University laboratories and robotics trainers need a left robotic hand of human shape and about human size. They use it for teaching grasping, and for research at the end of a small collaborative arm or on a bench. Students should see how every joint is moved. A technician should be able to change a damaged digit with hand tools. Everything except the computer and the power supply travels on the hand. Use is indoors, dry, at 10 to 35 °C, with each joint moving about one minute in ten and holding for much of the rest.

The hand bolts to an existing adapter plate. Four M4 screws come up from below on a 58 mm circle, 45° off the palm's plane, and stand 3 to 4 mm out. A 10 mm pilot sits at the centre, with a 6 mm dowel 20 mm behind it.

We are a small robotics maker with an assembly room and a modest workshop. The usual subcontractors for metal, plastics, rubber, finishing and circuit boards are within reach.

| Subject | Target or limit |
|---|---|
| Volume | 100 a year |
| Motions | five digits, two independently commanded motions in each, every one reporting its position over USB |
| Payload | 0.5 kg between two digits |
| Loss of power | the grip holds |
| Speed, unloaded | one joint through its range in 2.5 s, the whole hand in 5 s |
| Mass | 600 g at most |
| Height above the adapter | 280 mm at most, fingers straight |
| Breadth, thumb forward | 105 mm at most |
| Supply | 12 to 24 V DC, 20 W |
| Changing one finger | 30 minutes |
| Parts and labour | under £2,500 |

The designer's answer:

**1. What a half-kilogram pinch asks**

The payload weighs 4.9 N and hangs by friction on two faces. Bare nylon, at a friction of about 0.3, needs 8.2 N a side. Rubber, at about 0.7, needs 4.9 / (2 × 0.7) = 3.5 N. In a pinch the index tip is 83 mm from its knuckle, so nylon would ask up to 0.68 N m and rubber up to 0.29 N m. I face every tip with 1 mm of NBR.

**2. Where ten drives fit**

- *Drives below the wrist, pulling cords.* A linear servo of this class is about 67 mm long when extended. Under a hand already 249 mm tall with its electronics, that makes 316 mm against a limit of 280.
- *Rotary servos on the joint axes.* At about 30 mm along the shaft, four abreast need 120 mm against 105.
- *Linear servos along the bones.* A 15 mm wide case fits a finger pitch of 21.5 mm, its lead screw holds without power, and its motion is visible.

I take the third: ten identical 6 V servos with 20 mm stroke, 50 N peak and built-in position feedback. One type also serves the cost. Knuckle and thumb-swing servos sit behind the palm. The others ride on the fingers and under the thumb.

**3. Cranks cut to a 20 mm stroke**

The knuckle turns 83°, from 10 to 93°. Its 13 mm crank has a chord of 2 × 13 × sin 41.5° = 17.2 mm; a 16 mm crank would need 21 mm. The shut servo is 42 mm between eyes, which sets the 44 mm proximal link.

Rated torque is 40 N on a short lever of the stroke. Holding torque takes about 35 N, unpowered, on the same lever.

| Joint | Needed for 3.5 N | Rated | Held |
|---|---|---|---|
| Knuckle | 0.29 N m (83 mm) | 0.35 | 0.31 |
| Middle joint | 0.26 (57 mm, and about 16 more for the tip joint that it also drives) | 0.32 | 0.28 |
| Thumb swing | 0.29 (83 mm) | 0.50 | 0.44 |
| Thumb bend | 0.20 (57 mm) | 0.30 | 0.26 |

**4. A fingertip that follows**

A third servo per finger would add 4 × 19 = 76 g, and 42 mm does not fit a 30 mm middle link. Instead a 35.5 mm coupling link runs from the proximal plates to a lever on the tip plates. It closes the tip from 24 to 79° as the middle joint goes from 20 to 100°. It arches over the middle joint's sleeve. I estimate 12 to 15 MPa in its hollow at stall, still to be tested, as is its creep under the 8 to 11 MPa of a held grip.

**5. Fingers as stacks of flat plates**

Moulded shells would hide the mechanism. At some £3,000 a mould, six shapes add £180 to each hand in the first year. Plates of 1.5 mm 6061-T6 need only laser cutting, reaming and anodising. At the knuckle's peak of 0.65 N m, two proximal plates, 7 mm deep with a 4 mm hole, see 0.65 N m / (2 × 10 mm³) = 33 MPa.

Printed PA12 pads lie between the plates and stand 1.2 mm proud of them. Tapped sleeves keep the plates apart, so tightening never squeezes a pad.

**6. Plain pivots in a 7 mm hub**

A ball bearing of 3 mm bore is at least 6 mm outside and would leave 0.5 mm of hub. The knuckles, middle joints and tip joints turn on greased stainless pins and sleeves, 0.03 mm under their holes, in pressed brass bushes. Each bush's 0.5 mm flange is also the thrust washer. The ear pin is the widest thing on a moving finger at 18.6 mm, so neighbours pass with 2.9 mm.

**7. One palm plate carries all five digits**

The palm is 4 mm 6061-T6. An M2 thread in its edge keeps 1 mm of metal on each side; a 3 mm plate would leave half that. Posts stand on its stepped top edge and put the knuckles at 140, 145, 136 and 124 mm, index to little finger. Pockets 2 mm deep locate the servo anchors on all sides and the thumb's hinge block in height; only the block's screws place it sideways. A side gusset and a foot prop the plate against the wrist plate.

**8. A thumb that swings, then bends**

The thumb root swings from 22 to 92° on an upright 8 mm brass journal beside the palm. The link on it bends from 21 to 96°. Its tip is fixed at a knee of 38°, so small things are held between the index finger's nose and the thumb's flat bevel. A tongue on the thumb's post stops the bend at 98°, before the tip can reach the palm.

**9. Twenty watts for ten motors**

Ten stalled servos take 5.5 A, or 33 W at 6 V. The supply gives 20 W. A bought 3 A regulator and a rule in the controller keep the 6 V side below that: five servos move at a time, and 5 × 0.55 = 2.75 A is 16.5 W, or 2.85 A and 17.1 W with the idle servos and the logic. A servo that has met the object is halted before the next starts, and its screw holds.

A bought 24-channel USB controller and the regulator stand on edge in an open bay 40 mm high. A daughterboard on the controller's pins distributes power and signals.

Without a fuse, a chafed ribbon could draw the regulator's full 3 A through plugs made for 1 A, and overheat. So each servo's 6 V passes a resettable fuse on the daughterboard. It holds 0.75 A, or about 0.6 A in a warm bay, against 0.55 A at stall, a narrow margin to be tested with the bay at its warmest, and trips at 1.5 A, half of what the regulator can feed a short. The supply lead has a 3 A blade fuse at the supply, since 20 W at 12 V is 1.7 A, and a switch for 5 A at 24 V DC within the user's reach.

**10. Leads that bend but never pull**

Each servo has one four-wire ribbon. Those from the servos on the fingers have slack at the knuckle for the closed finger. The ribbons are laid from behind into a notch in the wrist plate and clamped there, so a tug stops before the plugs. AWG 18 wires carry the 6 V feed round the front of the bay.

**Making**

- Base, wrist, finger and thumb side plates, gusset: laser-cut 6061-T6, then reamed, tapped or countersunk as needed, anodised.
- Palm and palm foot: laser-cut blanks with milled pockets or fork.
- Posts, anchors, thumb plate and hinge block: milled 6061-T6, anodised.
- Pads, links, tips, board carrier, lead guide and clamp: PA12 powder printing, with no tooling at 100 to 500 a year.
- Bushes: turned brass. Pins, sleeves and rod spacers: turned stainless 303.
- Tip facings: cut from NBR sheet and glued.
- Daughterboard: FR4, made to order by a board house.
- Bought: servos, controller, regulator, connectors, fuses, supply switch, M3 × 40 standoffs, screws.

**Assembly**

1. Ream the servo eyes to 3.1 mm. Screw the standoffs to the base and stand the electronics on it.
2. Join palm, wrist plate, foot and lead guide; screw them to the standoffs. Lay the gusset's nut in its slot in the palm.
3. Build the thumb aside with both servos and fit it.
4. Build each finger aside with both servos. Fit middle, index, ring, then little: post, finger from the side, knuckle pin, anchor screw.
5. Fit the gusset. Plug in the leads, lay them in and clamp them.
6. Store the travel limits and calibrate.

A finger comes off with both servos by its knuckle pin and anchor screw, once its leads are free.

**Check against the brief**

| Target | Verdict |
|---|---|
| 100 a year | not shown: no piece needs a mould or die, but for two hands a week the assembly hours must be timed |
| Ten motions with feedback | met: ten servos with potentiometers, on 20 of the controller's 24 channels |
| 0.5 kg | met by calculation while the weight pulls along the finger pivots, friction to be tested; missed if it all lies on one fingertip, 0.41 to 0.48 N m against 0.35 rated |
| Grip without power | not shown with the weight along the pivots: at the knuckle, 0.31 against 0.29 N m leaves under a tenth, on an assumed friction of 0.7 and about 35 N of hold. Both must be measured; the stronger servos named below would widen the margin. Missed if it all lies on one fingertip |
| 2.5 s a joint, 5 s a hand | met: under 19 mm at 10 mm/s is 1.9 s; two groups of five take 3.8 s |
| 600 g | met: about 500 g, to be weighed |
| 280 mm high | met: 249 mm dead straight, of which the 204 mm above the wrist plate match a large man's hand |
| 105 mm broad | met: about 93 mm with the thumb forward, from its crank to the base's far edge |
| 12 to 24 V, 20 W | voltage met: the regulator takes 7.5 to 30 V; 20 W not shown: 17.1 W at 6 V needs a regulator at least 86% efficient, to be measured at 12 and 24 V, or a better one chosen |
| Adapter | met: four M4 threads on 58 mm, a 10 mm pilot hole and a 6 mm dowel hole 20 mm behind it, in the base |
| Indoor use, one minute in ten | pivots are open and greased; servo and regulator heating to be tested |
| Finger change in 30 minutes | to be tested |
| £2,500 | not costed: prices for all pieces and the hours of labour are needed before release; served by one servo type, flat plates, printing and bought boards |

Weak spots, accepted except where a change is named:

- With the servos held, a straight finger has about 5.4 mm of play at its tip. A grip takes it up one way.
- If the hand is turned so that the whole payload lies on one fingertip, the knuckle sees 0.41 N m, or 0.48 with the finger fully open and its tip 98 mm away. Either is more than the 0.35 N m rated and the 0.31 held without power, so the finger can give way. The ten servos must be exchanged for a type rated to push, and to hold unpowered, at least 55 N (35 × 0.48 / 0.31 = 54.2) plus a margin for the arm's jerks, and fit, mass, speed, the 20 W, the fuses and the coupling link's stress worked out again.
- Cylinders under 45 mm can touch the coupling link.
- The middle and ring fingers come off only after their outer neighbours, and the middle finger's pin also needs the index finger's post out of its way.
- There are no touch sensors, and the only switch is in the supply lead. A chafed ribbon that draws less than 1.5 A may not trip its fuse, and its plug then runs above its 1 A. That stays open: each fuse must give way to an electronic current limiter set between 0.55 and 1 A.

The stronger servos and the current limiters are not in the model that follows, nor is the supply lead with its fuse and switch. Its release waits until 0.5 kg has rested on the tip of a fully open finger with the power off, and a ribbon shorted on purpose has stayed cool.

design.py (build123d, millimetres) builds the pieces and their assembly, and ends with product, the parts list, where each made piece names the folder of its shop programs. Its other words: bodies: what moves as one, the first standing still; joins: how the copies of a body hold; joints: a tree, each at 0 in the pose drawn; stops: copies that meet at the end of a range; loops: pins that close a linkage; cables: drawn only; order: each copy with the way it comes from, and how far; show: about six seconds of the product at work; yearly: how many are made in a year; spec: the ratings, loads, sizes and flows of such a product; drives: what moves each axis; tools: tool points with their payload. Part 1 of 2:

FILE: design.py
import math
from collections import defaultdict

from build123d import *


# x runs across the palm toward the little finger, the palm faces -y.
# A digit's pieces are drawn with X along the link, Y toward the gripping side and Z along the pins.

FINGERS = {  # x, height of the knuckle, knuckle angle, middle joint angle
    "index": (-45, 140, 13, 26),
    "middle": (-23.5, 145, 45, 36),
    "ring": (-2, 136, 76, 100),
    "little": (19.5, 124, 93, 98),
}
FROM_THUMB_SIDE, FROM_FAR_SIDE = ("middle", "index"), ("ring", "little")  # the side from which a finger and its knuckle pin go in, inner finger first
THUMB_SWING, THUMB_BEND = 31, 23  # forward from the palm's plane; above level
KNUCKLE_RANGE, MIDDLE_RANGE = (10, 93), (20, 100)
SWING_RANGE, BEND_RANGE = (22, 92), (21, 96)

# Holes and threads
M2, M25, M3, M4 = 2, 2.5, 3, 4
PITCH = {M2: 0.4, M25: 0.45, M3: 0.5, M4: 0.7}
M2_CLEAR, M25_CLEAR, M3_CLEAR = 2.2, 2.7, 3.2
M2_SINK, M3_SINK = 4.5, 6.8
TAPPING_PILOT, TAPPING_CLEAR, TAPPING_SEAT = 1.7, 2.4, 4.6  # for 2.2 tapping screws
TAP_DRILL, TAP_RUN_OUT = {M2: 1.6, M25: 2.05, M3: 2.5, M4: 3.3}, 1.3
LEAD_IN, THIN_LEAD_IN, FORK_LEAD_IN = 0.3, 0.2, 0.5  # chamfers at the mouths of bores, of those in thin plates, and of forks

# Linear servo, PQ12 type; its origin is the tail eye
SERVO_SHUT, SERVO_STROKE = 42, 20  # every joint's range ends 0.6 or more short of the stroke's ends
SERVO_L, SERVO_H, SERVO_W = 36.5, 21.5, 15
SERVO_KEEL = 4.2  # radius of the case round the lead screw
SERVO_SHOULDER, SERVO_STEP, SERVO_CORNER = 5, 1.2, 2.5
EYE_R, EYE_W, EYE_HOLE = 2.75, 5.6, 3.1
ROD_H, ROD_L, NUT_L, NUT_W = 4.6, 35, 3, 6.2  # the rod's inner end carries the drive nut
SERVO_BACK = SERVO_H - SERVO_KEEL
SERVO_RATED, SERVO_PEAK, SERVO_SPEED = 40, 50, 10  # N, N, mm/s
PAYLOAD = 0.5  # kg
LEAD_AT = (EYE_R, -13)  # where the lead leaves the case
CASE_SCREW_AT, CASE_SCREW_HEAD, CASE_SCREW_SHANK = (EYE_R + SERVO_L, -7.5, 5), (2.4, 0.8), (1.2, 4)  # in the case's front; diameter and length

# Pivots: every journal is a greased stainless sleeve or plain pin, 0.03 under its reamed hole, and no thread is a bearing.
# The servos' eyes are moulded for M3, within 0.1. Each is sized with a 3.1 reamer before it is fitted, and has 0.13 to 0.23 on its pin; even one of 3.0 runs free.
# With the servos held, a straight finger has 5.4 of play at its tip
PLATE_T, HUB_R, LOBE_R = 1.5, 3.5, 3.3
INNER_GAP, THRUST_D, THRUST_T, END_PLAY = 6, 6.5, 0.5, 0.3  # a bush's flange is the thrust washer between two links
INNER_FACE = INNER_GAP / 2 + PLATE_T
OUTER_GAP = 2 * (INNER_FACE + THRUST_T) + END_PLAY
OUTER_FACE = OUTER_GAP / 2 + PLATE_T
PIVOT_HOLE, PIN_HOLE, RUNNING, JOURNAL_EDGE = 3.1, 3, 0.03, 0.1  # H7, for the sleeves and for the pins
JOURNAL_D, PIN_D = PIVOT_HOLE - RUNNING, PIN_HOLE - RUNNING
SLEEVE_THREAD = 4.5  # the sleeves are tapped spacers: screwed to the first plate, they pilot all that is laid over them
SEAT_D, PRESS, BORE_EDGE = 4, 0.03, 0.15  # bushes and rod spacers are pressed into the plates, and sized again with the reamer
KNUCKLE_BUSH_L = PLATE_T + 2  # reaches into the pad and locates it
POST_SLOT, EYE_SLOT, CHEEK_T = OUTER_GAP, INNER_GAP, 2
PIN_HEAD_D, PIN_HEAD_H, PIN_KEY, PIN_SOCKET, PIN_PILOT = 5, 1.6, 1.5, 1, (1.55, 1.3)  # a low head, with the socket of an M2 cap screw
NUT_END, FORK_END = 3.6, 4.2  # a pin's M2 end, for a lock nut or for a fork's thread
PIN_RELIEF, PIN_FLOAT = (1.5, 0.9), 0.1  # a pin is tight on its shoulder, so it never squeezes a fork
LOCK_NUT = (4, 1.9, 0.9)  # across flats, hexagon, collar: two pitches of a pin stand clear of it

# Finger links
PROXIMAL_L, PAD_SCREW, LINK_ROOT = 44, 30, 36.5
LOWER_PIN, UPPER_PIN = (-11, -7), (-4, -8.5)  # the lower servo's rod, the upper servo's tail
THROAT = (0.5, -HUB_R - 1.5, -1.5)  # the hollow that clears the upper servo's keel
MIDDLE_L, EAR_R, EAR_ANGLE = 30, 15.5, 131
EAR_CORNER = (1.5, -9, 1.5)
GRIP_Y = HUB_R + 1.2  # pads and tips grip here, proud of the plates; a cylinder of 45 or more, held halfway along the proximal link, lies clear of the coupling link
PAD_FROM, PAD_TO, PEGS, PEG_D, PEG_HOLE = 5.5, 24.5, (9, 21), 2.2, 2.5
PAD_PLAY, PAD_CORNER = 0.3, 1.5  # the nylon pads float between plates that sleeves keep apart
LINK_L, LINK_T, LINK_EYE, LINK_HALF, LINK_STRAIGHT = 35.5, 5.4, 3, 1.8, 22
# A fingertip grip at stall puts 40 to 50 N in the link, and 12 to 15 MPa in its neck. While the grip is held that is 8 to 11, under a quarter of the nylon's strength.
LINK_RISE, LINK_NECK, LINK_HOLLOW, LINK_KNEE = 1.25, 4.5, 5, 4  # it arches over the middle joint's sleeve, 0.3 clear when the finger is open
PAD_ROOT_BRIDGE, PAD_TIP_BRIDGE = [(PAD_FROM - 1, -0.8), (10, -HUB_R)], [(PAD_TO + 1, 0.8), (20, HUB_R)]  # the faces between which the link passes its pad
LEVER_R, LEVER_ANGLE, LEVER_LOBE = 7.5, 136, 2.7
TANG_HALF, TANG_END, TIP_SCREW = 2.6, 13.5, 12.5  # the tips slide on two tangs and are held by one screw
TIP_FROM, TIP_L, TIP_W, TIP_PLAY = 5, 30, 13, 0.15
TIP_BACK, TIP_PAD, TIP_CORNER = -4, 4.4, 2.2
TIP_ROWS = [(TIP_FROM, TIP_W, TIP_BACK), (19, TIP_W, TIP_BACK), (24, 12.6, TIP_BACK), (27.5, 11.2, TIP_BACK), (TIP_L, 8.4, TIP_BACK)]  # x, width, back
THUMB_TIP_ROWS = [(4, 14, -4.4), (19, 14, -4.4), (24, 13.6, -4.3), (27.5, 12, -4.1), (TIP_L, 9, TIP_BACK)]
# Each tip ends in a flat bevel and a round nose. In a pinch the thumb's bevel lies square under the index finger's nose, so at a friction of 0.7 a pinch of 5 N holds 0.7 kg.
BEVEL_ANGLE, BEVEL_BLEND, NOSE_R = 35, 6, 1.5  # the radii are those under the facing
FACING_T, FACING_FLAT, FACING_TAIL = 1, 13, 4  # a rubber strip covers pad, bevel and nose, and ends sunk in the back, where nothing pulls at it
FACING_W, FACING_NOSE_W = 11, 8  # it narrows along the bevel, and widens again behind the nose

# Knuckle post and servo anchor
POST_H, POST_W, POST_D, POST_BASE, POST_CORNER = 14, 14, 7, 3.5, 2
POST_LIP, POST_PLAY, POST_SCREWS = 1, 0.2, (-2.5, 2.5)  # the post straddles the palm's edge
ANCHOR_DROP, ANCHOR_RISE = 53.5, 5.3  # tail pin below the knuckle and above its seat
ANCHOR_FROM, ANCHOR_TO, ANCHOR_THICK, ANCHOR_THIN = -6.5, 3, -8.5, EYE_SLOT / 2 + CHEEK_T
ANCHOR_SLOT, ANCHOR_SCREW = 4.5, (-3.8, -5.7)
# An ear pin is 18.6 long over all, and passes the next finger's with 2.9; end play and the knuckles' tilt take 1.2 of that.
TAIL_PIN_L, EYE_PIN_L, EAR_PIN_L, KNUCKLE_PIN_L = (span + PIN_FLOAT for span in (EYE_SLOT + CHEEK_T, 2 * INNER_FACE, 2 * OUTER_FACE, POST_W))
ROD_SPACER_D, ROD_SPACER_L = 5, (OUTER_GAP - INNER_GAP) / 2  # its spigot ends flush with the ear

# Base and wrist
BASE_T, BASE_Y, BASE_FRONT, BASE_BACK = 3, 2, -22.5, 36
BASE_SIDE = [(32.5, BASE_FRONT), (36, 2), (30, 30.5)]  # each side is an arc
# The hand sits on a bench stand, or on an adapter plate that comes with each make of arm and is bolted to its flange first.
# Four M4 screws come up through that plate's rim, clear of the 50 flange of ISO 9409-1-40, so the bay stays shut. They stand 3 to 4 out of it and take 1.2 N m.
MOUNT_PCD, MOUNT_PILOT, MOUNT_DOWEL, DOWEL_OFFSET = 58, 10, 6, 20  # pilot and dowel are H7
PILLAR_L, PILLAR_AF, PILLAR_THREAD = 40, 5.5, 8
PILLAR_X, PILLAR_FRONT, PILLAR_BACK = 25, -11, 27.5
PILLARS = [(x, y) for y in (PILLAR_FRONT, PILLAR_BACK) for x in (-PILLAR_X, PILLAR_X)]
WRIST_Z, WRIST_T, WRIST_CORNER = BASE_T + PILLAR_L, 2, 4.5
DECK = WRIST_Z + WRIST_T
GUIDE_HALF, GUIDE_FRONT, GUIDE_NOTCH, GUIDE_BACK, GUIDE_H, GUIDE_ROUND = 20, 23, 28.5, 32.4, 6, 1  # the leads pass the wrist plate in an open notch
RIBBONS, RIBBON_W, RIBBON_GAP = (-16, -4.5, 0, 4.5, 16), 4.5, 1.4  # they lie in pairs, 1.8 thick, and are squeezed to the gap
RIBBON_Y, RIBBON_ROW = GUIDE_BACK - RIBBON_GAP / 2, 1.4
GUIDE_SCREWS, CLAMP_SCREWS, CLAMP_T = [(-16.5, 25.7), (16.5, 25.7)], (-10.3, 10.3), 4

# Palm
PALM_T, PALM_NEAR, PALM_FAR, PALM_WIDE = 4, 29.5, -32.5, -56
PALM_WAIST, PALM_SHOULDER = 77, 79.5
PALM_SCREWS = (-26, -19.5, -3.5, 3.5, 19.5, 26)  # from below
POCKET_DEEP, KEEL_POCKET, KEEL_LENGTH, POCKET_R = 2, 7.6, 28, 1.6  # room for the lower servos
EDGE_THREAD = 5.5
GUSSET_T, GUSSET_TOP, GUSSET_REACH, GUSSET_CROWN = 2, 87.5, 23.5, 6.5
TAB_FROM, TAB_PROUD, TAB_PLAY = 72.5, 1, 0.15
TAB_SCREW = (GUSSET_TOP + TAB_FROM) / 2
GUSSET_TENON = (6, 16)  # stands in the wrist plate's edge
NUT_SLOT = (23, 25.3, 4.1)  # from, to, width: its walls hold the nut's flats, and it opens into the trough for the little finger's servo
FOOT_X, FOOT_T, FOOT_H, FOOT_THROAT, FOOT_SPINE, FOOT_SCREW = 8, 6, 5, 3.5, 3.5, 12

# Thumb; its plate is drawn with X along the thumb and the swing axis as Z
THUMB_AT, THUMB_Z, THUMB_T = (-43.5, 6), 61, 4
THUMB_END, THUMB_HALF, THUMB_PIVOT = 27, 13.5, 41
THUMB_SCREWS = [(23.5, -10.5), (23.5, 10.5)]
THUMB_POST_T, THUMB_FLANGE = 6, 20
TONGUE_HALF, TONGUE_SLOT_R, BEND_STOP = 2.7, 1.1, 98  # the post's middle tongue meets the thumb's pad at this angle, before the tip can reach the palm
SWING_CRANK, SWING_CRANK_ANGLE, SWING_TAIL = 16, 145, (FOOT_X, 22.5)
FORK_X, FORK_DROP, FORK_R, FORK_HOLLOW, FORK_THREAD = -7, 7, 3, 2.6, 5  # forks for the upper servo's tail and the lower one's rod
THUMB_PIN, THUMB_KNEE = (-8.3, -6.7), 38
BLOCK_H, BLOCK_R, BLOCK_BORE, BLOCK_END = 10, 6, 8, -21  # hinge block
BLOCK_Z, BLOCK_FRONT, BLOCK_BACK = THUMB_Z + THUMB_T + 1, THUMB_AT[1] - BLOCK_R, THUMB_AT[1] + BLOCK_R
BLOCK_PLAY, BLOCK_THREAD = 0.06, 7  # it lies in a pocket in the palm's back, whose flanks set the swing axis and take its moment
BLOCK_SCREWS = [(-29.5, BLOCK_Z + 2.5), (-29.5, BLOCK_Z + 7.5)]
BUSH_D, BUSH_L, BUSH_FLANGE_D, BUSH_FLANGE_T, BUSH_EDGE = BLOCK_BORE - 0.04, BLOCK_H + 1.2, 10.5, 0.8, 0.2  # the swing's plain bearing
SPIGOT_D, SPIGOT_L, BUSH_THREAD = 5, THUMB_T - 0.2, 10.5  # pressed into the thumb plate and drawn onto its shoulder with 1 kN, which stays shut to 1.4 N m

# Electronics; boards are drawn with X along -x, Y up and Z toward the back
CARRIER_T, CARRIER_HALF, CARRIER_TABS, CARRIER_TAB, CARRIER_PLAY = 3, 33.5, (-12, 12), 8, 0.4
BOSS_R, BOSS_H = 2.6, 2.5
BOARD_T, BOARD_Y, PIN_PITCH = 1.6, BOSS_H, 2.54
CONTROLLER = (58.4, 27.9, 3.5, 28.5)  # length, width, x and z of its middle
CONTROLLER_HOLES = [(-11.5, 17.5), (30, 38.5)]  # x, z
HEADERS = [(-8, 34.5), (8, 21.5)]  # x and z of the two signal rows, twelve channels each
REGULATOR = (43, 10.4, 12.5, 8.8)
REGULATOR_HOLES = [(-6, 8.8), (16.5, 8.8)]
TERMINAL_X = 30  # a driver passes the back pillar to its screws
HEADER_BAR, SOCKET_H = 2.54, 8.5
DAUGHTER, DAUGHTER_CORNER = (49, 32, 0, 25.5), 1.5
DAUGHTER_Y = BOARD_Y + BOARD_T + HEADER_BAR + SOCKET_H
LEAD_SOCKETS = [(x, z) for z in (31.5, 24.5) for x in (-17, -8.5, 0, 8.5, 17)]  # jaws go in above and below each plug
LEAD_SOCKET, LEAD_PITCH, PLUG_OUT = (6.75, 3.2, 4.2), 1.25, 1.5  # PicoBlade
FEED_AT, FEED_SOCKET, FEED_PITCH, FEED_HOLE, FEED_OUT = (-16.5, 15), (7.9, 8.5, 9.4), 3.96, 1.7, 7.1  # JST VH
FEED_PADS, FEED_WINDOW = (22, 7.5), (20, 30, 5.6)  # the regulator's output, x and z; its way through the carrier: from, to, height
JUMPER_HOLES = [(-14.5, 22), (-14.5, 38)]
FUSES, FUSE = [(3 * n - 8, 12.5) for n in range(10)], (1.6, 3.2, 0.8)  # x and z, beside the feed socket and below the pin sockets' tails; size 1206
EDGE_NOTCH = (28.5, 13.5, 35)  # x, from and to z: the controller's supply wires lie in it
WIRE_D, FEED_D = 0.9, 2.4  # the feed is AWG 18
LEAD_LOOPS = {"index": (6, 54, -12, 0), "middle": (8, 43, 3, 11), "ring": (2, 21, 11, 13), "little": (9, 12, 13, 0)}  # slack for the closed finger: aside, y, above the knuckle, belly

UP = (Align.CENTER, Align.CENTER, Align.MIN)
DOWN = (Align.CENTER, Align.CENTER, Align.MAX)


def polar(r, angle, origin=(0, 0)):
    return origin[0] + r * math.cos(math.radians(angle)), origin[1] + r * math.sin(math.radians(angle))


def heading(a, b):
    return math.degrees(math.atan2(b[1] - a[1], b[0] - a[0]))


def belt(*circles):
    """The face inside a belt laid anticlockwise round circles (x, y, r); a negative r is a hollow, 0 a corner."""
    pairs = list(zip(circles, circles[1:] + circles[:1]))
    out = [heading(a, b) + math.degrees(math.asin((a[2] - b[2]) / math.dist(a[:2], b[:2]))) - 90 for a, b in pairs]
    edges = []
    for (a, b), before, after in zip(pairs, out[-1:] + out, out):
        turn = (after - before) % 360 if a[2] > 0 else -((before - after) % 360)
        if a[2]:
            edges.append(Edge.make_three_point_arc(*(polar(a[2], before + turn * k / 2, a) for k in range(3))))
        edges.append(Edge.make_line(polar(a[2], after, a), polar(b[2], after, b)))
    return Face(Wire(edges))


def holes(d, *places):
    """Round cut-outs for a sketch."""
    return [Face(Wire.make_circle(d / 2, Plane((*at, 0)))) for at in places]


def turned(*profile):
    """A solid round Z, from (diameter, z) along its outline."""
    with BuildPart() as part:
        with BuildSketch(Plane.XZ):
            Polygon(*[(d / 2, z) for d, z in profile], align=None)
        revolve(axis=Axis.Z)
    return part.part


def reaming(d, length, at, along, first=THIN_LEAD_IN, last=THIN_LEAD_IN):
    """The room of a reamed hole with a lead-in at its first and last mouth."""
    mouth = [(d + 2 * last, length)] if last else []
    return Plane(at, z_dir=along).location * turned((0, 0), (d + 2 * first, 0), (d, first), (d, length - last), *mouth, (0, length))


def plate(outline, cutouts, thickness, reamed=()):
    """reamed: (diameter, place) of the holes that fit."""
    fits = [reaming(d, thickness, (*at, 0), (0, 0, 1)) for d, at in reamed]
    with BuildPart() as part:
        with BuildSketch():
            add(outline)
            if cutouts:
                add(cutouts, mode=Mode.SUBTRACT)
        extrude(amount=thickness)
        if fits:
            add(fits, mode=Mode.SUBTRACT)
    return part.part


def fork_mouth(gap):
    """The section that chamfers a fork whose cheeks end at y = 0 and run toward -y."""
    inner, outer = gap / 2 - FORK_LEAD_IN, gap / 2 + FORK_LEAD_IN
    return belt((-inner, -2 * FORK_LEAD_IN, 0), (inner, -2 * FORK_LEAD_IN, 0), (outer, 0, 0), (-outer, 0, 0))


def bore(d, depth, at, along):
    return Solid.make_cylinder(d / 2, depth, Plane(at, z_dir=along))


def tapped(d, at, along, depth):
    """A blind thread and the drilled room beyond it."""
    return [bore(d, depth, at, along), bore(TAP_DRILL[d], depth + TAP_RUN_OUT, at, along)]


def tube(outside, inside, length, edge=0):
    with BuildPart() as part:
        Cylinder(outside / 2, length, align=UP)
        if edge:
            chamfer(part.edges().filter_by(GeomType.CIRCLE), edge)
        Hole(inside / 2)
    return part.part


# ---------------------------------------------------------------- base and palm

MOUNT_HOLES = [polar(MOUNT_PCD / 2, 45 + 90 * k, (0, BASE_Y)) for k in range(4)]
MOUNT_FITS = [(MOUNT_PILOT, (0, BASE_Y)), (MOUNT_DOWEL, (0, BASE_Y + DOWEL_OFFSET))]
CARRIER_SLOTS = [(x, -CARRIER_T / 2) for x in CARRIER_TABS]


def make_base_plate():
    fits = [reaming(d, BASE_T, (*at, 0), (0, 0, 1), LEAD_IN, 0) for d, at in MOUNT_FITS]
    with BuildPart() as base:
        with BuildSketch() as outline:
            with BuildLine():
                right = ThreePointArc(*BASE_SIDE)
                left = ThreePointArc(*[(-x, y) for x, y in BASE_SIDE])
                ThreePointArc(right @ 1, (0, BASE_BACK), left @ 1)
                Line(left @ 0, right @ 0)
            make_face()
            fillet(outline.vertices().group_by(Axis.Y)[-1], 4)
            fillet(outline.vertices().group_by(Axis.Y)[0], 1)
            add(holes(M4, *MOUNT_HOLES), mode=Mode.SUBTRACT)
            with Locations(*CARRIER_SLOTS):
                Rectangle(CARRIER_TAB + CARRIER_PLAY, CARRIER_T + CARRIER_PLAY, mode=Mode.SUBTRACT)
        extrude(amount=BASE_T)
        with Locations(*[Location((*at, 0), (180, 0, 0)) for at in PILLARS]):
            CounterSinkHole(M3_CLEAR / 2, M3_SINK / 2, counter_sink_angle=90)
        add(fits, mode=Mode.SUBTRACT)
    return base.part


def make_wrist_plate():
    corners = [(*at, WRIST_CORNER) for at in PILLARS]
    with BuildPart() as wrist:
        with BuildSketch():
            add(belt(corners[0], corners[1], corners[3], corners[2]))
            add(holes(M3_CLEAR, *PILLARS) + holes(M2_CLEAR, *[(x, 0) for x in PALM_SCREWS]) + holes(M25_CLEAR, (FOOT_X, FOOT_SCREW)), mode=Mode.SUBTRACT)
            add(holes(TAPPING_CLEAR, *GUIDE_SCREWS), mode=Mode.SUBTRACT)
            with Locations((0, GUIDE_NOTCH - TAB_PLAY)):
                Rectangle(2 * (GUIDE_HALF + TAB_PLAY), 2 * WRIST_CORNER, align=(Align.CENTER, Align.MIN), mode=Mode.SUBTRACT)
            with Locations(*CARRIER_SLOTS):
                Rectangle(CARRIER_TAB + CARRIER_PLAY, CARRIER_T + CARRIER_PLAY, mode=Mode.SUBTRACT)
            with Locations((PALM_NEAR, sum(GUSSET_TENON) / 2)):
                Rectangle(2 * GUSSET_T, GUSSET_TENON[1] - GUSSET_TENON[0] + 2 * TAB_PLAY, mode=Mode.SUBTRACT)
        extrude(amount=WRIST_T)
    return wrist.part


def make_lead_guide():
    """Hangs under the wrist plate, whose underside is Z = 0, and lines its notch. The ribbons are laid into its channels from behind."""
    floor = GUIDE_BACK - RIBBON_GAP
    with BuildPart() as guide:
        with BuildSketch(Plane.YZ):
            Polygon((GUIDE_FRONT, -GUIDE_H), (GUIDE_BACK, -GUIDE_H), (GUIDE_BACK, WRIST_T), (GUIDE_NOTCH, WRIST_T), (GUIDE_NOTCH, 0), (GUIDE_FRONT, 0), align=None)
        extrude(amount=GUIDE_HALF, both=True)
        with BuildSketch():
            with Locations(*[(x, floor) for x in RIBBONS]):
                Rectangle(RIBBON_W, 2 * RIBBON_GAP, align=(Align.CENTER, Align.MIN))
        extrude(amount=GUIDE_H, both=True, mode=Mode.SUBTRACT)
        fillet([e for e in guide.edges().filter_by(Axis.X) if abs(e.center().Y - floor) < 0.01], GUIDE_ROUND)
        add([bore(TAPPING_PILOT, GUIDE_H, (*at, 0), (0, 0, -1)) for at in GUIDE_SCREWS], mode=Mode.SUBTRACT)
        add([bore(TAPPING_PILOT, GUIDE_BACK - GUIDE_FRONT, (x, GUIDE_BACK, -GUIDE_H / 2), (0, -1, 0)) for x in CLAMP_SCREWS], mode=Mode.SUBTRACT)
    return guide.part


def make_lead_clamp():
    """Shuts the guide's channels, so that no pull reaches the plugs."""
    with BuildPart() as clamp:
        Box(2 * GUIDE_HALF, GUIDE_H, CLAMP_T, align=UP)
        fillet(clamp.edges().filter_by(Axis.X), GUIDE_ROUND / 2)
        with Locations(*[(x, 0) for x in CLAMP_SCREWS]):
            Hole(TAPPING_CLEAR / 2)
    return clamp.part


# The palm is drawn lying on its face: X is -x, Y is the height and Z runs toward the back
ANCHOR_SCREWS = [(-x - ANCHOR_SCREW[1], z - ANCHOR_DROP + ANCHOR_SCREW[0]) for x, z, *_ in FINGERS.values()]
PALM_HOLES = [*ANCHOR_SCREWS, (-FOOT_X, DECK + FOOT_H / 2), *[(-x, z) for x, z in BLOCK_SCREWS]]
PALM_THREADS = [((-x - dx, z - POST_H, PALM_T / 2), (0, -1, 0)) for x, z, *_ in FINGERS.values() for dx in POST_SCREWS]
PALM_THREADS += [((-x, DECK, PALM_T / 2), (0, 1, 0)) for x in PALM_SCREWS]


def palm_outline():
    """Each knuckle has a level step; the gusset's tab lies in a notch, with a slot for its screw and nut."""
    tops = [(x, z - POST_H) for x, z, *_ in reversed(FINGERS.values())]
    notch = PALM_NEAR - GUSSET_T
    nut_from, nut_to, nut_w = NUT_SLOT
    slot = [(notch, M2_CLEAR), (nut_to, M2_CLEAR), (nut_to, nut_w), (nut_from, nut_w), (nut_from, M2_CLEAR), (nut_from - 2.5, M2_CLEAR)]
    points = [(PALM_FAR, DECK), (PALM_NEAR, DECK), (PALM_NEAR, TAB_FROM - TAB_PLAY), (notch, TAB_FROM - TAB_PLAY)]
    points += [(x, TAB_SCREW - w / 2) for x, w in slot] + [(x, TAB_SCREW + w / 2) for x, w in reversed(slot)]
    points += [(notch, GUSSET_TOP + TAB_PLAY), (PALM_NEAR, GUSSET_TOP + TAB_PLAY), (PALM_NEAR, tops[0][1])]
    first = len(points) - 1
    for (xa, za), (xb, zb) in zip(tops, tops[1:]):
        points += [(xa - POST_W / 2 - 3, za), (xb + POST_W / 2 + 1.5, zb)]
    points += [(PALM_WIDE, tops[-1][1]), (PALM_WIDE, PALM_SHOULDER), (PALM_FAR, PALM_WAIST)]
    with BuildSketch() as outline:
        Polygon(*[(-x, z) for x, z in reversed(points)], align=None)
        fillet([v for v in outline.vertices() if any(math.dist((-v.X, v.Y), p) < 0.01 for p in points[first:])], 2)
    return outline.sketch


def palm_pocket(x, z):
    """The anchor's seat, and above it the trough for the servo's keel."""
    pin = z - ANCHOR_DROP
    with BuildSketch() as pocket:
        with Locations((-x - (ANCHOR_THICK + ANCHOR_THIN) / 2, pin + (ANCHOR_FROM + ANCHOR_TO) / 2)):
            RectangleRounded(ANCHOR_THIN - ANCHOR_THICK + 0.2, ANCHOR_TO - ANCHOR_FROM + 0.2, POCKET_R + 0.1)
        with Locations((-x, pin)):
            RectangleRounded(KEEL_POCKET, KEEL_LENGTH, POCKET_R + 0.1, align=(Align.CENTER, Align.MIN))
    return pocket.sketch


def block_pocket():
    """The hinge block's seat, which runs out at the palm's edge."""
    start, end = BLOCK_END + POCKET_R + 0.4, PALM_FAR - 3 * POCKET_R
    with BuildSketch() as pocket:
        with Locations((-(start + end) / 2, BLOCK_Z + BLOCK_H / 2)):
            RectangleRounded(start - end, BLOCK_H + BLOCK_PLAY, POCKET_R + 0.1)
    return pocket.sketch


def make_palm_plate():
    outline = palm_outline()
    pockets = [palm_pocket(x, z) for x, z, *_ in FINGERS.values()] + [block_pocket()]
    with BuildPart() as palm:
        with BuildSketch():
            add(outline)
            add(holes(M25_CLEAR, *PALM_HOLES), mode=Mode.SUBTRACT)
        extrude(amount=PALM_T)
        with BuildSketch(Plane.XY.offset(PALM_T)):
            add(pockets)
        extrude(amount=-POCKET_DEEP, mode=Mode.SUBTRACT)
        add([cut for at, along in PALM_THREADS for cut in tapped(M2, at, along, EDGE_THREAD)], mode=Mode.SUBTRACT)
    return palm.part


def make_gusset():
    """X is y, Y is the height."""
    front, back = -PALM_T / 2 - TAB_PROUD, PALM_T / 2
    start, end = GUSSET_TENON
    with BuildPart() as gusset:
        with BuildSketch():
            Polygon((back, DECK), (start, DECK), (start, WRIST_Z), (end, WRIST_Z), (end, DECK), (GUSSET_REACH, DECK), (GUSSET_REACH, DECK + 1),
                    (GUSSET_CROWN, GUSSET_TOP), (front, GUSSET_TOP), (front, TAB_FROM), (back, TAB_FROM), align=None)
        extrude(amount=GUSSET_T)
        with Locations((0, TAB_SCREW, GUSSET_T)):
            CounterSinkHole(M2_CLEAR / 2, M2_SINK / 2, counter_sink_angle=90)
    return gusset.part


FOOT_SEAT, FOOT_TOP = THUMB_Z - EYE_SLOT, THUMB_Z + CHEEK_T
FOOT_MOUTH, FOOT_END = SWING_TAIL[1] - FOOT_THROAT, SWING_TAIL[1] + FOOT_THROAT + FOOT_SPINE
FOOT_THREADS = [(M25, (PALM_T / 2, DECK + FOOT_H / 2, FOOT_T / 2), (1, 0, 0), 5), (M2, (SWING_TAIL[1], FOOT_SEAT, FOOT_T / 2), (0, -1, 0), FORK_THREAD)]
FOOT_THROUGH, FOOT_PIN = (FOOT_SCREW, DECK, FOOT_T / 2), (SWING_TAIL[1], FOOT_TOP, FOOT_T / 2)


def foot_outline():
    with BuildSketch() as outline:
        Polygon((PALM_T / 2, DECK), (FOOT_END, DECK), (FOOT_END, FOOT_TOP), (FOOT_MOUTH, FOOT_TOP), (FOOT_MOUTH, DECK + FOOT_H), (PALM_T / 2, DECK + FOOT_H), align=None)
    return outline.sketch


def make_palm_foot():
    """Ties the palm to the wrist plate, and forks round the tail of the thumb's lower servo. X is y, Y is the height."""
    outline, pin = foot_outline(), reaming(PIN_HOLE, CHEEK_T, FOOT_PIN, (0, -1, 0), LEAD_IN, 0)
    with BuildPart() as foot:
        extrude(outline, amount=FOOT_T)
        with BuildSketch():
            with Locations((SWING_TAIL[1], (FOOT_SEAT + THUMB_Z) / 2)):
                Rectangle(2 * FOOT_THROAT, EYE_SLOT)
            with Locations(Location((FOOT_MOUTH, (FOOT_SEAT + THUMB_Z) / 2), 90)):
                add(fork_mouth(EYE_SLOT))
        extrude(amount=FOOT_T, mode=Mode.SUBTRACT)
        add([cut for thread in FOOT_THREADS for cut in tapped(*thread)] + [bore(M25, FOOT_H, FOOT_THROUGH, (0, 1, 0)), pin], mode=Mode.SUBTRACT)
    return foot.part


def make_knuckle_post():
    """Stands on z = 0 with its pin along x."""
    pin = reaming(PIN_HOLE, POST_W, (-POST_W / 2, 0, POST_H), (1, 0, 0))
    with BuildPart() as post:
        with BuildSketch(Plane.XY.offset(-POST_LIP)):
            RectangleRounded(POST_W, POST_D, POST_CORNER)
        extrude(amount=POST_LIP + POST_H + POST_D / 2)
        with BuildSketch(Plane.YZ):
            with Locations((0, POST_H)):
                Rectangle(POST_D + 2, POST_D, align=(Align.CENTER, Align.MIN))
                Circle(POST_D / 2, mode=Mode.SUBTRACT)
        extrude(amount=POST_W, both=True, mode=Mode.SUBTRACT)
        add(pin, mode=Mode.SUBTRACT)
        with Locations((0, 0, POST_BASE)):
            Box(POST_SLOT, 2 * POST_D, 2 * POST_H, align=UP, mode=Mode.SUBTRACT)
        with BuildSketch(Plane.XZ):
            with Locations((0, POST_H + POST_D / 2)):
                add(fork_mouth(POST_SLOT))
        extrude(amount=POST_D, both=True, mode=Mode.SUBTRACT)
        Box(2 * POST_W, PALM_T + POST_PLAY, POST_LIP, align=DOWN, mode=Mode.SUBTRACT)
        with Locations(*[(x, 0, POST_BASE) for x in POST_SCREWS]):
            Hole(M2_CLEAR / 2)
    return post.part


def anchor_outline():
    with BuildSketch(Plane.XZ.offset(-ANCHOR_RISE)) as outline:
        with Locations(((ANCHOR_FROM + ANCHOR_TO) / 2, (ANCHOR_THICK + ANCHOR_THIN) / 2)):
            RectangleRounded(ANCHOR_TO - ANCHOR_FROM, ANCHOR_THIN - ANCHOR_THICK, POCKET_R)
        with Locations((-ANCHOR_SLOT, 0)):
            RectangleRounded(3 * ANCHOR_SLOT, EYE_SLOT, POCKET_R + 0.1, align=(Align.MIN, Align.CENTER), mode=Mode.SUBTRACT)
    return outline.sketch


def make_servo_anchor():
    """A fork for the lower servo's tail; the pin passes its thin cheek and screws into the thick one."""
    outline, pin = anchor_outline(), reaming(PIN_HOLE, CHEEK_T, (0, 0, ANCHOR_THIN), (0, 0, -1), LEAD_IN, 0)
    with BuildPart() as anchor:
        extrude(outline, amount=ANCHOR_RISE + ANCHOR_TO)
        chamfer(anchor.faces().filter_by(Plane.XZ).edges(), LEAD_IN)
        add([pin, bore(M2, -ANCHOR_THICK, (0, 0, 0), (0, 0, -1)),
             bore(M25, ANCHOR_RISE + ANCHOR_TO, (ANCHOR_SCREW[0], ANCHOR_RISE, ANCHOR_SCREW[1]), (0, -1, 0))], mode=Mode.SUBTRACT)
    return anchor.part


# ---------------------------------------------------------------- fingers

EAR_PIN, LEVER_PIN = polar(EAR_R, -EAR_ANGLE), polar(LEVER_R, -LEVER_ANGLE)
PEG_PLACES = [(x, 0) for x in PEGS]
PROXIMAL_FITS = [(SEAT_D, (0, 0)), (SEAT_D, (PROXIMAL_L, 0)), (PIN_HOLE, LOWER_PIN), (PIN_HOLE, UPPER_PIN)]
MIDDLE_FITS, TIP_FITS, LINK_FITS = [(SEAT_D, EAR_PIN)], [(SEAT_D, (0, 0))], [(PIVOT_HOLE, (0, 0)), (PIVOT_HOLE, (LINK_L, 0))]


def make_proximal_plate():
    outline = belt((*LOWER_PIN, LOBE_R), (*UPPER_PIN, LOBE_R), THROAT, (PROXIMAL_L, 0, HUB_R), (0, 0, HUB_R))
    return plate(outline, holes(M2_CLEAR, (PAD_SCREW, 0), (LINK_ROOT, 0)), PLATE_T, PROXIMAL_FITS)


def make_middle_plate(pegs=()):
    outline = belt((*EAR_PIN, LOBE_R), EAR_CORNER, (4.5, -HUB_R - 1.2, -1.2), (MIDDLE_L, 0, HUB_R), (0, 0, HUB_R))
    return plate(outline, holes(M2_CLEAR, (0, 0), (MIDDLE_L, 0)) + holes(PEG_HOLE, *pegs), PLATE_T, MIDDLE_FITS)


def make_middle_pad_plate():
    """The middle plate on the thumb's side, which locates the pad."""
    return make_middle_plate(PEG_PLACES)


def tang():
    return belt((0, 0, TANG_HALF), (TANG_END, 0, TANG_HALF))


def make_tip_plate():
    outline = belt((*LEVER_PIN, LEVER_LOBE), (TIP_FROM - 0.5, -TANG_HALF - 2, -2), (TANG_END, 0, TANG_HALF), (TIP_FROM - 1, TANG_HALF + 2, -2), (0, 0, HUB_R))
    return plate(outline, holes(M2_CLEAR, LEVER_PIN) + holes(TAPPING_CLEAR, (TIP_SCREW, 0)), PLATE_T, TIP_FITS)


def make_proximal_pad():
    root, end, flank = HUB_R - 0.2, HUB_R - 0.7, GRIP_Y - PAD_CORNER
    outline = belt((0, 0, root), (PAD_SCREW, 0, end), (PAD_SCREW, flank, PAD_CORNER), (2, flank, PAD_CORNER))
    return plate(outline, holes(SEAT_D + PAD_PLAY, (0, 0)) + holes(PIVOT_HOLE + PAD_PLAY, (PAD_SCREW, 0)), INNER_GAP - PAD_PLAY)


def make_middle_pad():
    """Two cheeks that flank the link, bridged behind it at the root and in front of it, on the gripping side, at the tip."""
    half = (OUTER_GAP - PAD_PLAY) / 2
    with BuildPart() as pad:
        with BuildSketch():
            with Locations(((PAD_FROM + PAD_TO) / 2, (GRIP_Y - HUB_R) / 2)):
                RectangleRounded(PAD_TO - PAD_FROM, GRIP_Y + HUB_R, 1)
        extrude(amount=half, both=True)
        with BuildSketch():
            Polygon(*PAD_ROOT_BRIDGE, (PAD_ROOT_BRIDGE[1][0], -2 * HUB_R), (PAD_TO + 1, -2 * HUB_R), *PAD_TIP_BRIDGE, (PAD_TIP_BRIDGE[1][0], 2 * HUB_R), (PAD_FROM - 1, 2 * HUB_R), align=None)
        extrude(amount=INNER_GAP / 2, both=True, mode=Mode.SUBTRACT)
        with Locations(*[(*at, -half) for at in PEG_PLACES]):
            Cylinder(PEG_D / 2, PLATE_T, align=DOWN)  # pegs
    return pad.part


def make_coupling_link():
    joint, straight = PROXIMAL_L - LINK_ROOT, (LINK_STRAIGHT, 0, LINK_HALF)
    hollow, knee = (joint, LINK_RISE - LINK_HOLLOW, -LINK_HOLLOW), (joint, LINK_RISE + LINK_NECK - LINK_KNEE, LINK_KNEE)
    with BuildSketch() as outline:
        add(belt((0, 0, LINK_EYE), hollow, straight, knee))
        add(belt(straight, (LINK_L, 0, LINK_HALF)))
        with Locations((LINK_L, 0)):
            Circle(LINK_EYE)
    return plate(outline.sketch, [], LINK_T, LINK_FITS)


# A facing's origin lies on its glued face, where the pad turns into the bevel
FACING_DEEP = GRIP_Y - TIP_BACK - 2 * FACING_T
BEVEL_TOP = polar(BEVEL_BLEND, 90 - BEVEL_ANGLE, (0, -BEVEL_BLEND))
BEVEL_L = (FACING_DEEP + BEVEL_TOP[1] - NOSE_R * (1 + math.cos(math.radians(BEVEL_ANGLE)))) / math.sin(math.radians(BEVEL_ANGLE))
BEVEL_END = polar(BEVEL_L, -BEVEL_ANGLE, BEVEL_TOP)
NOSE_AT = polar(NOSE_R, -90 - BEVEL_ANGLE, BEVEL_END)
FACING_SEAT = Pos(TIP_L - FACING_T - NOSE_R - NOSE_AT[0], GRIP_Y - FACING_T)


def facing_section(thickness):
    """The side view of a facing: pad, bevel, nose and tail."""
    def outline(out):
        return belt((-FACING_FLAT, out, 0), (-FACING_FLAT, -FACING_DEEP - out, 0), (*NOSE_AT, NOSE_R + out), (0, -BEVEL_BLEND, BEVEL_BLEND + out))

    with BuildSketch() as section:
        add(outline(thickness))
        add(outline(0), mode=Mode.SUBTRACT)
        with Locations((NOSE_AT[0] - FACING_TAIL, NOSE_AT[1])):
            Rectangle(2 * FACING_FLAT, 2 * FACING_DEEP, align=(Align.MAX, Align.MAX), mode=Mode.SUBTRACT)
    return section.sketch


def facing_outline(*stations):
    """A strip along X, from (place, width) along it."""
    return belt(*[(x, -width / 2, 0) for x, width in stations], *[(x, width / 2, 0) for x, width in reversed(stations)])


def make_tip_facing():
    wide, narrow = (polar(FACING_T / 2, 90 - BEVEL_ANGLE, end)[0] for end in (BEVEL_TOP, BEVEL_END))
    section, plan = facing_section(FACING_T), facing_outline((-2 * FACING_FLAT, FACING_W), (wide, FACING_W), (narrow, FACING_NOSE_W), (FACING_FLAT, FACING_NOSE_W))
    with BuildPart() as facing:
        extrude(section, amount=FACING_W, both=True)
        with BuildSketch(Plane.XZ):
            add(plan)
        extrude(amount=2 * FACING_DEEP, both=True, mode=Mode.INTERSECT)
    return facing.part


def tip_body(rows, screw_side):
    slot = belt((0, 0, TANG_HALF + TIP_PLAY), (TANG_END + 0.5, 0, TANG_HALF + TIP_PLAY))
    rebate = FACING_SEAT * facing_section(FACING_DEEP)
    with BuildPart() as tip:
        for run in (rows[:2], rows[1:]):
            for x, width, back in run:
                with BuildSketch(Plane.YZ.offset(x)):
                    with Locations(((back + TIP_PAD) / 2, 0)):
                        RectangleRounded(TIP_PAD - back, width, TIP_CORNER)
            loft()
        extrude(rebate, amount=TIP_W, both=True, mode=Mode.SUBTRACT)
        for side in (1, -1):
            with BuildSketch(Plane.XY.offset(side * (INNER_GAP + PLATE_T) / 2)):
                add(slot)
            extrude(amount=PLATE_T / 2 + TIP_PLAY, both=True, mode=Mode.SUBTRACT)
        seat = (TIP_SCREW, 0, screw_side * INNER_FACE)
        add([bore(TAPPING_SEAT, TIP_W, seat, (0, 0, screw_side)), bore(TAPPING_PILOT, 2 * INNER_FACE + 1, seat, (0, 0, -screw_side))], mode=Mode.SUBTRACT)
    return tip.part


def make_fingertip():
    return tip_body(TIP_ROWS, -1)


def make_thumb_tip():
    return tip_body(THUMB_TIP_ROWS, 1)


def make_pivot_sleeve():
    body = tube(JOURNAL_D, TAP_DRILL[M2], OUTER_GAP, JOURNAL_EDGE)
    with BuildPart() as sleeve:
        add(body)
        add([bore(M2, SLEEVE_THREAD, (0, 0, 0), (0, 0, 1)), bore(M2, SLEEVE_THREAD, (0, 0, OUTER_GAP), (0, 0, -1))], mode=Mode.SUBTRACT)
    return sleeve.part


def make_link_sleeve():
    return tube(JOURNAL_D, M2, INNER_GAP, JOURNAL_EDGE)


def flanged_bush(inside, length, flange_d, flange_t):
    """Its flange stands on Z = 0; what is pressed in hangs below."""
    outside, mouth = SEAT_D + PRESS, inside + 2 * BORE_EDGE
    return turned((mouth, -length), (outside - 2 * JOURNAL_EDGE, -length), (outside, JOURNAL_EDGE - length), (outside, 0), (flange_d, 0), (flange_d, flange_t),
                  (mouth, flange_t), (inside, flange_t - BORE_EDGE), (inside, BORE_EDGE - length))


def make_pivot_bush():
    return flanged_bush(PIVOT_HOLE, PLATE_T, THRUST_D, THRUST_T)


def make_knuckle_bush():
    return flanged_bush(PIN_HOLE, KNUCKLE_BUSH_L, THRUST_D, THRUST_T)


def make_rod_spacer():
    return flanged_bush(PIN_HOLE, PLATE_T, ROD_SPACER_D, ROD_SPACER_L)


def shoulder_pin(length, threaded=NUT_END):
    """Its head stands on Z = 0; a plain shank of this length and an M2 end hang below."""
    (neck, relief), (pilot, deep), end = PIN_RELIEF, PIN_PILOT, -length - threaded
    body = turned((0, end), (M2 - 2 * LEAD_IN, end), (M2, end + LEAD_IN), (M2, -length - relief), (neck, -length - relief), (neck, -length),
                  (PIN_D - 2 * JOURNAL_EDGE, -length), (PIN_D, JOURNAL_EDGE - length), (PIN_D, 0), (PIN_HEAD_D, 0), (PIN_HEAD_D, PIN_HEAD_H - LEAD_IN),
                  (PIN_HEAD_D - 2 * LEAD_IN, PIN_HEAD_H), (pilot, PIN_HEAD_H), (pilot, PIN_HEAD_H - deep), (0, PIN_HEAD_H - deep - pilot / 2 * math.tan(math.radians(20))))
    with BuildPart() as pin:
        add(body)
        with BuildSketch(Plane.XY.offset(PIN_HEAD_H)):
            RegularPolygon(PIN_KEY / 2, 6, major_radius=False)
        extrude(amount=-PIN_SOCKET, mode=Mode.SUBTRACT)
    return pin.part


def make_tail_pin():
    return shoulder_pin(TAIL_PIN_L, FORK_END)


def make_eye_pin():
    return shoulder_pin(EYE_PIN_L)


def make_ear_pin():
    return shoulder_pin(EAR_PIN_L)


def make_knuckle_pin():
    return shoulder_pin(KNUCKLE_PIN_L)


# ---------------------------------------------------------------- thumb

SWING_PIN = polar(SWING_CRANK, -SWING_CRANK_ANGLE)
FORK_DEEP, FORK_BACK, FORK_FRONT, FORK_THIN = FORK_DROP + FORK_R, FORK_X - FORK_R, FORK_X + FORK_R, EYE_SLOT / 2 + CHEEK_T
CRANK_DEEP = EYE_SLOT + CHEEK_T
FORK_PINS = [((FORK_X, FORK_THIN, -FORK_DROP), (0, -1, 0)), ((*SWING_PIN, -CRANK_DEEP), (0, 0, 1))]  # where each enters its thin cheek, and its way
FORK_THREADS = [((FORK_X, -EYE_SLOT / 2, -FORK_DROP), (0, -1, 0), FORK_THREAD), ((*SWING_PIN, 0), (0, 0, 1), THUMB_T)]
THUMB_FITS = [(SEAT_D, (0, 0)), (PIN_HOLE, THUMB_PIN)]
TONGUE_END = THUMB_PIVOT - (GRIP_Y - THUMB_POST_T / 2 * math.cos(math.radians(BEND_STOP))) / math.sin(math.radians(BEND_STOP))


def thumb_outline():
    corner = THUMB_HALF - 3
    return belt((*SWING_PIN, HUB_R), (THUMB_END - 3, -corner, 3), (THUMB_END - 3, corner, 3), (12, 17, -10), (FORK_X - 1.7, FORK_THIN + 0.5, 1.5))


def forks_outline():
    """The block under the thumb plate from which both forks are cut."""
    return belt((*SWING_PIN, FORK_R), (FORK_FRONT, SWING_PIN[1] - FORK_R, 0), (FORK_FRONT, FORK_THIN, 0), (FORK_BACK, FORK_THIN, 0),
                (FORK_BACK - FORK_HOLLOW, SWING_PIN[1] + FORK_R + FORK_HOLLOW, -FORK_HOLLOW))


def make_thumb_plate():
    """The swinging plate. Beneath it one fork takes the upper servo's tail, and another, at the crank, the lower servo's rod."""
    fits = [reaming(PIN_HOLE, CHEEK_T, at, along, LEAD_IN, 0) for at, along in FORK_PINS] + [reaming(SPIGOT_D, THUMB_T, (0, 0, THUMB_T), (0, 0, -1), LEAD_IN, 0)]
    with BuildPart() as thumb:
        with BuildSketch():
            add(thumb_outline())
            add(holes(M2, *THUMB_SCREWS), mode=Mode.SUBTRACT)
        extrude(amount=THUMB_T)
        with BuildSketch():
            add(forks_outline())
            Rectangle(THUMB_END, EYE_SLOT, mode=Mode.SUBTRACT)
        extrude(amount=-FORK_DEEP)
        with Locations((FORK_BACK, 0, 0), (FORK_BACK, 0, -CRANK_DEEP)):
            Box(SWING_CRANK, 2 * SWING_CRANK, EYE_SLOT, align=(Align.MAX, Align.CENTER, Align.MAX), mode=Mode.SUBTRACT)
        chamfer([e for e in thumb.edges().group_by(Axis.Z)[0].filter_by(Axis.X) if abs(abs(e.center().Y) - EYE_SLOT / 2) < 0.1], FORK_LEAD_IN)
        add([cut for thread in FORK_THREADS for cut in tapped(M2, *thread)] + fits, mode=Mode.SUBTRACT)
    return thumb.part


def thumb_post_outline():
    """Flange, root, the two cheeks and the tongue between them, seen from above."""
    root, end = THUMB_END + POST_BASE, THUMB_PIVOT + THUMB_POST_T / 2
    half = [(THUMB_FLANGE, THUMB_HALF), (THUMB_END, THUMB_HALF), (THUMB_END, POST_W / 2), (end, POST_W / 2),
            (end, POST_SLOT / 2 + FORK_LEAD_IN), (end - FORK_LEAD_IN, POST_SLOT / 2), (root, POST_SLOT / 2), (root, TONGUE_HALF), (TONGUE_END, TONGUE_HALF)]
    with BuildSketch() as outline:
        Polygon(*[(x, -y) for x, y in half], *reversed(half), align=None)
        fillet([v for v in outline.vertices() if abs(v.Y) > THUMB_HALF - 0.1], 3)
        fillet([v for v in outline.vertices() if abs(v.X - THUMB_END) < 0.1 and abs(v.Y) < POST_W / 2 + 0.1], POCKET_R)
        fillet([v for v in outline.vertices() if abs(v.X - root) < 0.1], TONGUE_SLOT_R)
    return outline.sketch


def make_thumb_post():
    """Laps over the end of the thumb plate, in whose coordinates it is drawn; its step lies against that end and squares it."""
    outline, pin = thumb_post_outline(), reaming(PIN_HOLE, POST_W, (THUMB_PIVOT, -POST_W / 2, THUMB_POST_T / 2), (0, 1, 0))
    with BuildPart() as post:
        with BuildSketch():
            add(outline)
            add(holes(M2_CLEAR, *THUMB_SCREWS), mode=Mode.SUBTRACT)
        extrude(amount=THUMB_POST_T)
        with BuildSketch(Plane.XZ):
            with Locations((THUMB_PIVOT, THUMB_POST_T / 2)):
                Rectangle(THUMB_POST_T, THUMB_POST_T + 2, align=(Align.MIN, Align.CENTER))
                Circle(THUMB_POST_T / 2, mode=Mode.SUBTRACT)
            with Locations((THUMB_END, 0)):
                Rectangle(THUMB_END, THUMB_T, align=(Align.MAX, Align.MIN))
        extrude(amount=THUMB_HALF, both=True, mode=Mode.SUBTRACT)
        add(pin, mode=Mode.SUBTRACT)
    return post.part


def make_thumb_side_plate():
    knee = Pos(PAD_SCREW, 0) * Rot(0, 0, THUMB_KNEE)
    with BuildSketch() as outline:
        add(belt((*THUMB_PIN, LOBE_R), (12, -HUB_R - 20, -20), (PAD_SCREW, 0, HUB_R), (0, 0, HUB_R)))
        add(knee * tang())
    return plate(outline.sketch, holes(M2_CLEAR, (PAD_SCREW, 0)) + holes(TAPPING_CLEAR, polar(TIP_SCREW, THUMB_KNEE, (PAD_SCREW, 0))), PLATE_T, THUMB_FITS)


def block_outline():
    return belt((BLOCK_END - 1, BLOCK_FRONT + 1, 1), (BLOCK_END - 1, BLOCK_BACK - 1, 1), (*THUMB_AT, BLOCK_R))


def make_hinge_block():
    with BuildPart() as block:
        extrude(block_outline(), amount=BLOCK_H, dir=(0, 0, 1))
        chamfer(block.faces().filter_by(Plane.XY).edges(), LEAD_IN)
        with Locations((*THUMB_AT, BLOCK_H)):
            CounterSinkHole(BLOCK_BORE / 2, BLOCK_BORE / 2 + LEAD_IN, counter_sink_angle=90)
        add([cut for x, z in BLOCK_SCREWS for cut in tapped(M25, (x, BLOCK_FRONT, z - BLOCK_Z), (0, 1, 0), BLOCK_THREAD)], mode=Mode.SUBTRACT)
    return block.part


def make_thumb_bush():
    """Its shoulder stands on Z = 0, the thumb plate's top."""
    spigot, top, thread = SPIGOT_D + PRESS, BUSH_L + BUSH_FLANGE_T, BUSH_THREAD - SPIGOT_L
    return turned((M3, -SPIGOT_L), (spigot - 2 * BUSH_EDGE, -SPIGOT_L), (spigot, BUSH_EDGE - SPIGOT_L), (spigot, 0), (BUSH_D, 0), (BUSH_D, BUSH_L),
                  (BUSH_FLANGE_D, BUSH_L), (BUSH_FLANGE_D, top), (TAP_DRILL[M3], top), (TAP_DRILL[M3], thread), (M3, thread))

# ---------------------------------------------------------------- servo

def make_servo_case():
    half, front = SERVO_W / 2, EYE_R + SERVO_L
    with BuildPart() as case:
        with BuildSketch(Plane.YZ.offset(EYE_R)):
            add(belt((0, 0, SERVO_KEEL), (-SERVO_SHOULDER - 2, half - 2, 2), (SERVO_CORNER - SERVO_BACK, half - SERVO_CORNER, SERVO_CORNER),
                     (SERVO_CORNER - SERVO_BACK, SERVO_CORNER - half, SERVO_CORNER), (-SERVO_SHOULDER - 2, 2 - half, 2)))
        extrude(amount=SERVO_L)
        chamfer(case.faces().filter_by(Axis.X).edges(), 0.4)
        with Locations((EYE_R, -SERVO_SHOULDER, 0), (front, -SERVO_SHOULDER, 0)):
            Box(2 * SERVO_STEP, SERVO_H, SERVO_W, align=(Align.CENTER, Align.MIN, Align.CENTER), mode=Mode.SUBTRACT)
        with BuildSketch():
            add(belt((0, 0, EYE_R), (2 * EYE_R, 0, EYE_R)))
            Circle(EYE_HOLE / 2, mode=Mode.SUBTRACT)
        extrude(amount=EYE_W / 2, both=True)
        start = SERVO_SHUT - ROD_L
        with Locations((start, 0, 0)):  # the rod's way, and the nut's, whose ends are the stroke's stops
            Box(SERVO_L, ROD_H + 0.2, EYE_W + 0.2, align=(Align.MIN, Align.CENTER, Align.CENTER), mode=Mode.SUBTRACT)
            Box(SERVO_STROKE + NUT_L, ROD_H + 0.2, NUT_W + 0.2, align=(Align.MIN, Align.CENTER, Align.CENTER), mode=Mode.SUBTRACT)
        with Locations(*[(front - 9, -SERVO_BACK + 5.5, side * half) for side in (1, -1)]):
            Box(7, 2, 1, mode=Mode.SUBTRACT)  # recess in each half of the case
        (head, high), (shank, long) = CASE_SCREW_HEAD, CASE_SCREW_SHANK
        add([bore(head + 0.2, high, CASE_SCREW_AT, (-1, 0, 0)), bore(shank, high + long, CASE_SCREW_AT, (-1, 0, 0))], mode=Mode.SUBTRACT)
    return case.part


def make_servo_screw():
    """The bright screw that shuts the case; the top of its head is Z = 0."""
    (head, high), (shank, long) = CASE_SCREW_HEAD, CASE_SCREW_SHANK
    with BuildPart() as screw:
        Cylinder(head / 2, high, align=DOWN)
        Cylinder(shank / 2, high + long, align=DOWN)
        Box(head / 2, head / 8, high, mode=Mode.SUBTRACT)
        Box(head / 8, head / 2, high, mode=Mode.SUBTRACT)
    return screw.part


def make_servo_rod():
    """Its origin is its eye."""
    with BuildPart() as rod:
        Box(ROD_L, ROD_H, EYE_W, align=(Align.MAX, Align.CENTER, Align.CENTER))
        Cylinder(EYE_R, EYE_W)
        with Locations((NUT_L / 2 - ROD_L, 0, 0)):
            Box(NUT_L, ROD_H, NUT_W)
        Hole(EYE_HOLE / 2)
    return rod.part


# ---------------------------------------------------------------- electronics

def on_board(at, board):
    """A place (x, z) in the coordinates of a board."""
    return board[2] - at[0], at[1] - board[3]


def make_board_carrier():
    """Drawn like the palm; its back lies on Z = 0."""
    bosses = {TAPPING_CLEAR: CONTROLLER_HOLES, TAPPING_PILOT: REGULATOR_HOLES}
    with BuildPart() as carrier:
        with BuildSketch() as outline:
            with Locations(*[(x, DECK / 2) for x in CARRIER_TABS]):
                Rectangle(CARRIER_TAB, DECK - 0.6)
            chamfer(outline.vertices(), FORK_LEAD_IN)
            with Locations((0, BASE_T + PILLAR_L / 2)):
                Rectangle(2 * CARRIER_HALF, PILLAR_L - 2 * TAB_PLAY)
            with Locations(*[(-x, WRIST_Z) for x in PALM_SCREWS]):
                Rectangle(5, 4.6, mode=Mode.SUBTRACT)  # room for the palm's screws
            add(holes(3.4, *[(-x, z) for x, z in JUMPER_HOLES]), mode=Mode.SUBTRACT)
            with Locations((-FEED_WINDOW[0], FEED_PADS[1])):
                RectangleRounded(FEED_WINDOW[1] - FEED_WINDOW[0], FEED_WINDOW[2], 1.5, align=(Align.MAX, Align.CENTER), mode=Mode.SUBTRACT)
            with Locations((-EDGE_NOTCH[0], EDGE_NOTCH[1])):
                Rectangle(CARRIER_HALF, EDGE_NOTCH[2] - EDGE_NOTCH[1], align=(Align.MAX, Align.MIN), mode=Mode.SUBTRACT)
        extrude(amount=-CARRIER_T)
        for d, places in bosses.items():
            with Locations(*[(-x, z) for x, z in places]):
                Cylinder(BOSS_R, BOSS_H, align=UP)
                Hole(d / 2)
    return carrier.part


def header_pins(at, rows=(0,)):
    way = 1 if at[1] > 0 else -1
    return [(at[0] + (n - 5.5) * PIN_PITCH, at[1] + way * row * PIN_PITCH) for n in range(12) for row in rows]


def make_servo_controller():
    """24-channel USB servo controller, with its chip and two blocks of pins."""
    length, width, *_ = CONTROLLER
    with BuildPart() as board:
        Box(length, width, BOARD_T, align=UP)
        with Locations(*[on_board(at, CONTROLLER) for at in CONTROLLER_HOLES]):
            Hole(M2_CLEAR / 2)
        with Locations((2, 0, BOARD_T)):
            Box(10, 10, 1.2, align=UP)
        for at in HEADERS:
            x, y = on_board(at, CONTROLLER)
            with Locations((x, y + math.copysign(PIN_PITCH, y), BOARD_T)):
                Box(12 * PIN_PITCH, 3 * PIN_PITCH, HEADER_BAR, align=UP)
            with Locations(*[(*pin, BOARD_T + HEADER_BAR) for pin in header_pins((x, y), (0, 1, 2))]):
                Box(0.64, 0.64, 6, align=UP)
    return board.part


def make_usb_socket():
    """USB mini-B, mouth toward -X."""
    with BuildPart() as socket:
        with BuildSketch(Plane.YZ):
            Polygon((-3.35, 0), (3.35, 0), (3.85, 1.8), (3.85, 4), (-3.85, 4), (-3.85, 1.8), align=None)
        extrude(amount=9)
        with Locations((0, 0, 2.1)):
            Box(12, 6.2, 3, mode=Mode.SUBTRACT)
        with Locations((3.5, 0, 2.5)):
            Box(6, 4.6, 1)
    return socket.part


def make_regulator():
    """Step-down module with its coil, chip and capacitors."""
    length, width, *_ = REGULATOR
    with BuildPart() as board:
        Box(length, width, BOARD_T, align=UP)
        with Locations(*[on_board(at, REGULATOR) for at in REGULATOR_HOLES]):
            Hole(TAPPING_CLEAR / 2)
        with Locations((3, 0, BOARD_T)):
            Box(7, 7, 4, align=UP)
        with Locations((11, 0, BOARD_T)):
            Box(5, 4, 1.6, align=UP)
        with Locations((-9.5, -2.5, BOARD_T), (-9.5, 2.5, BOARD_T)):
            Box(3.2, 2.5, 2, align=UP)
    return board.part
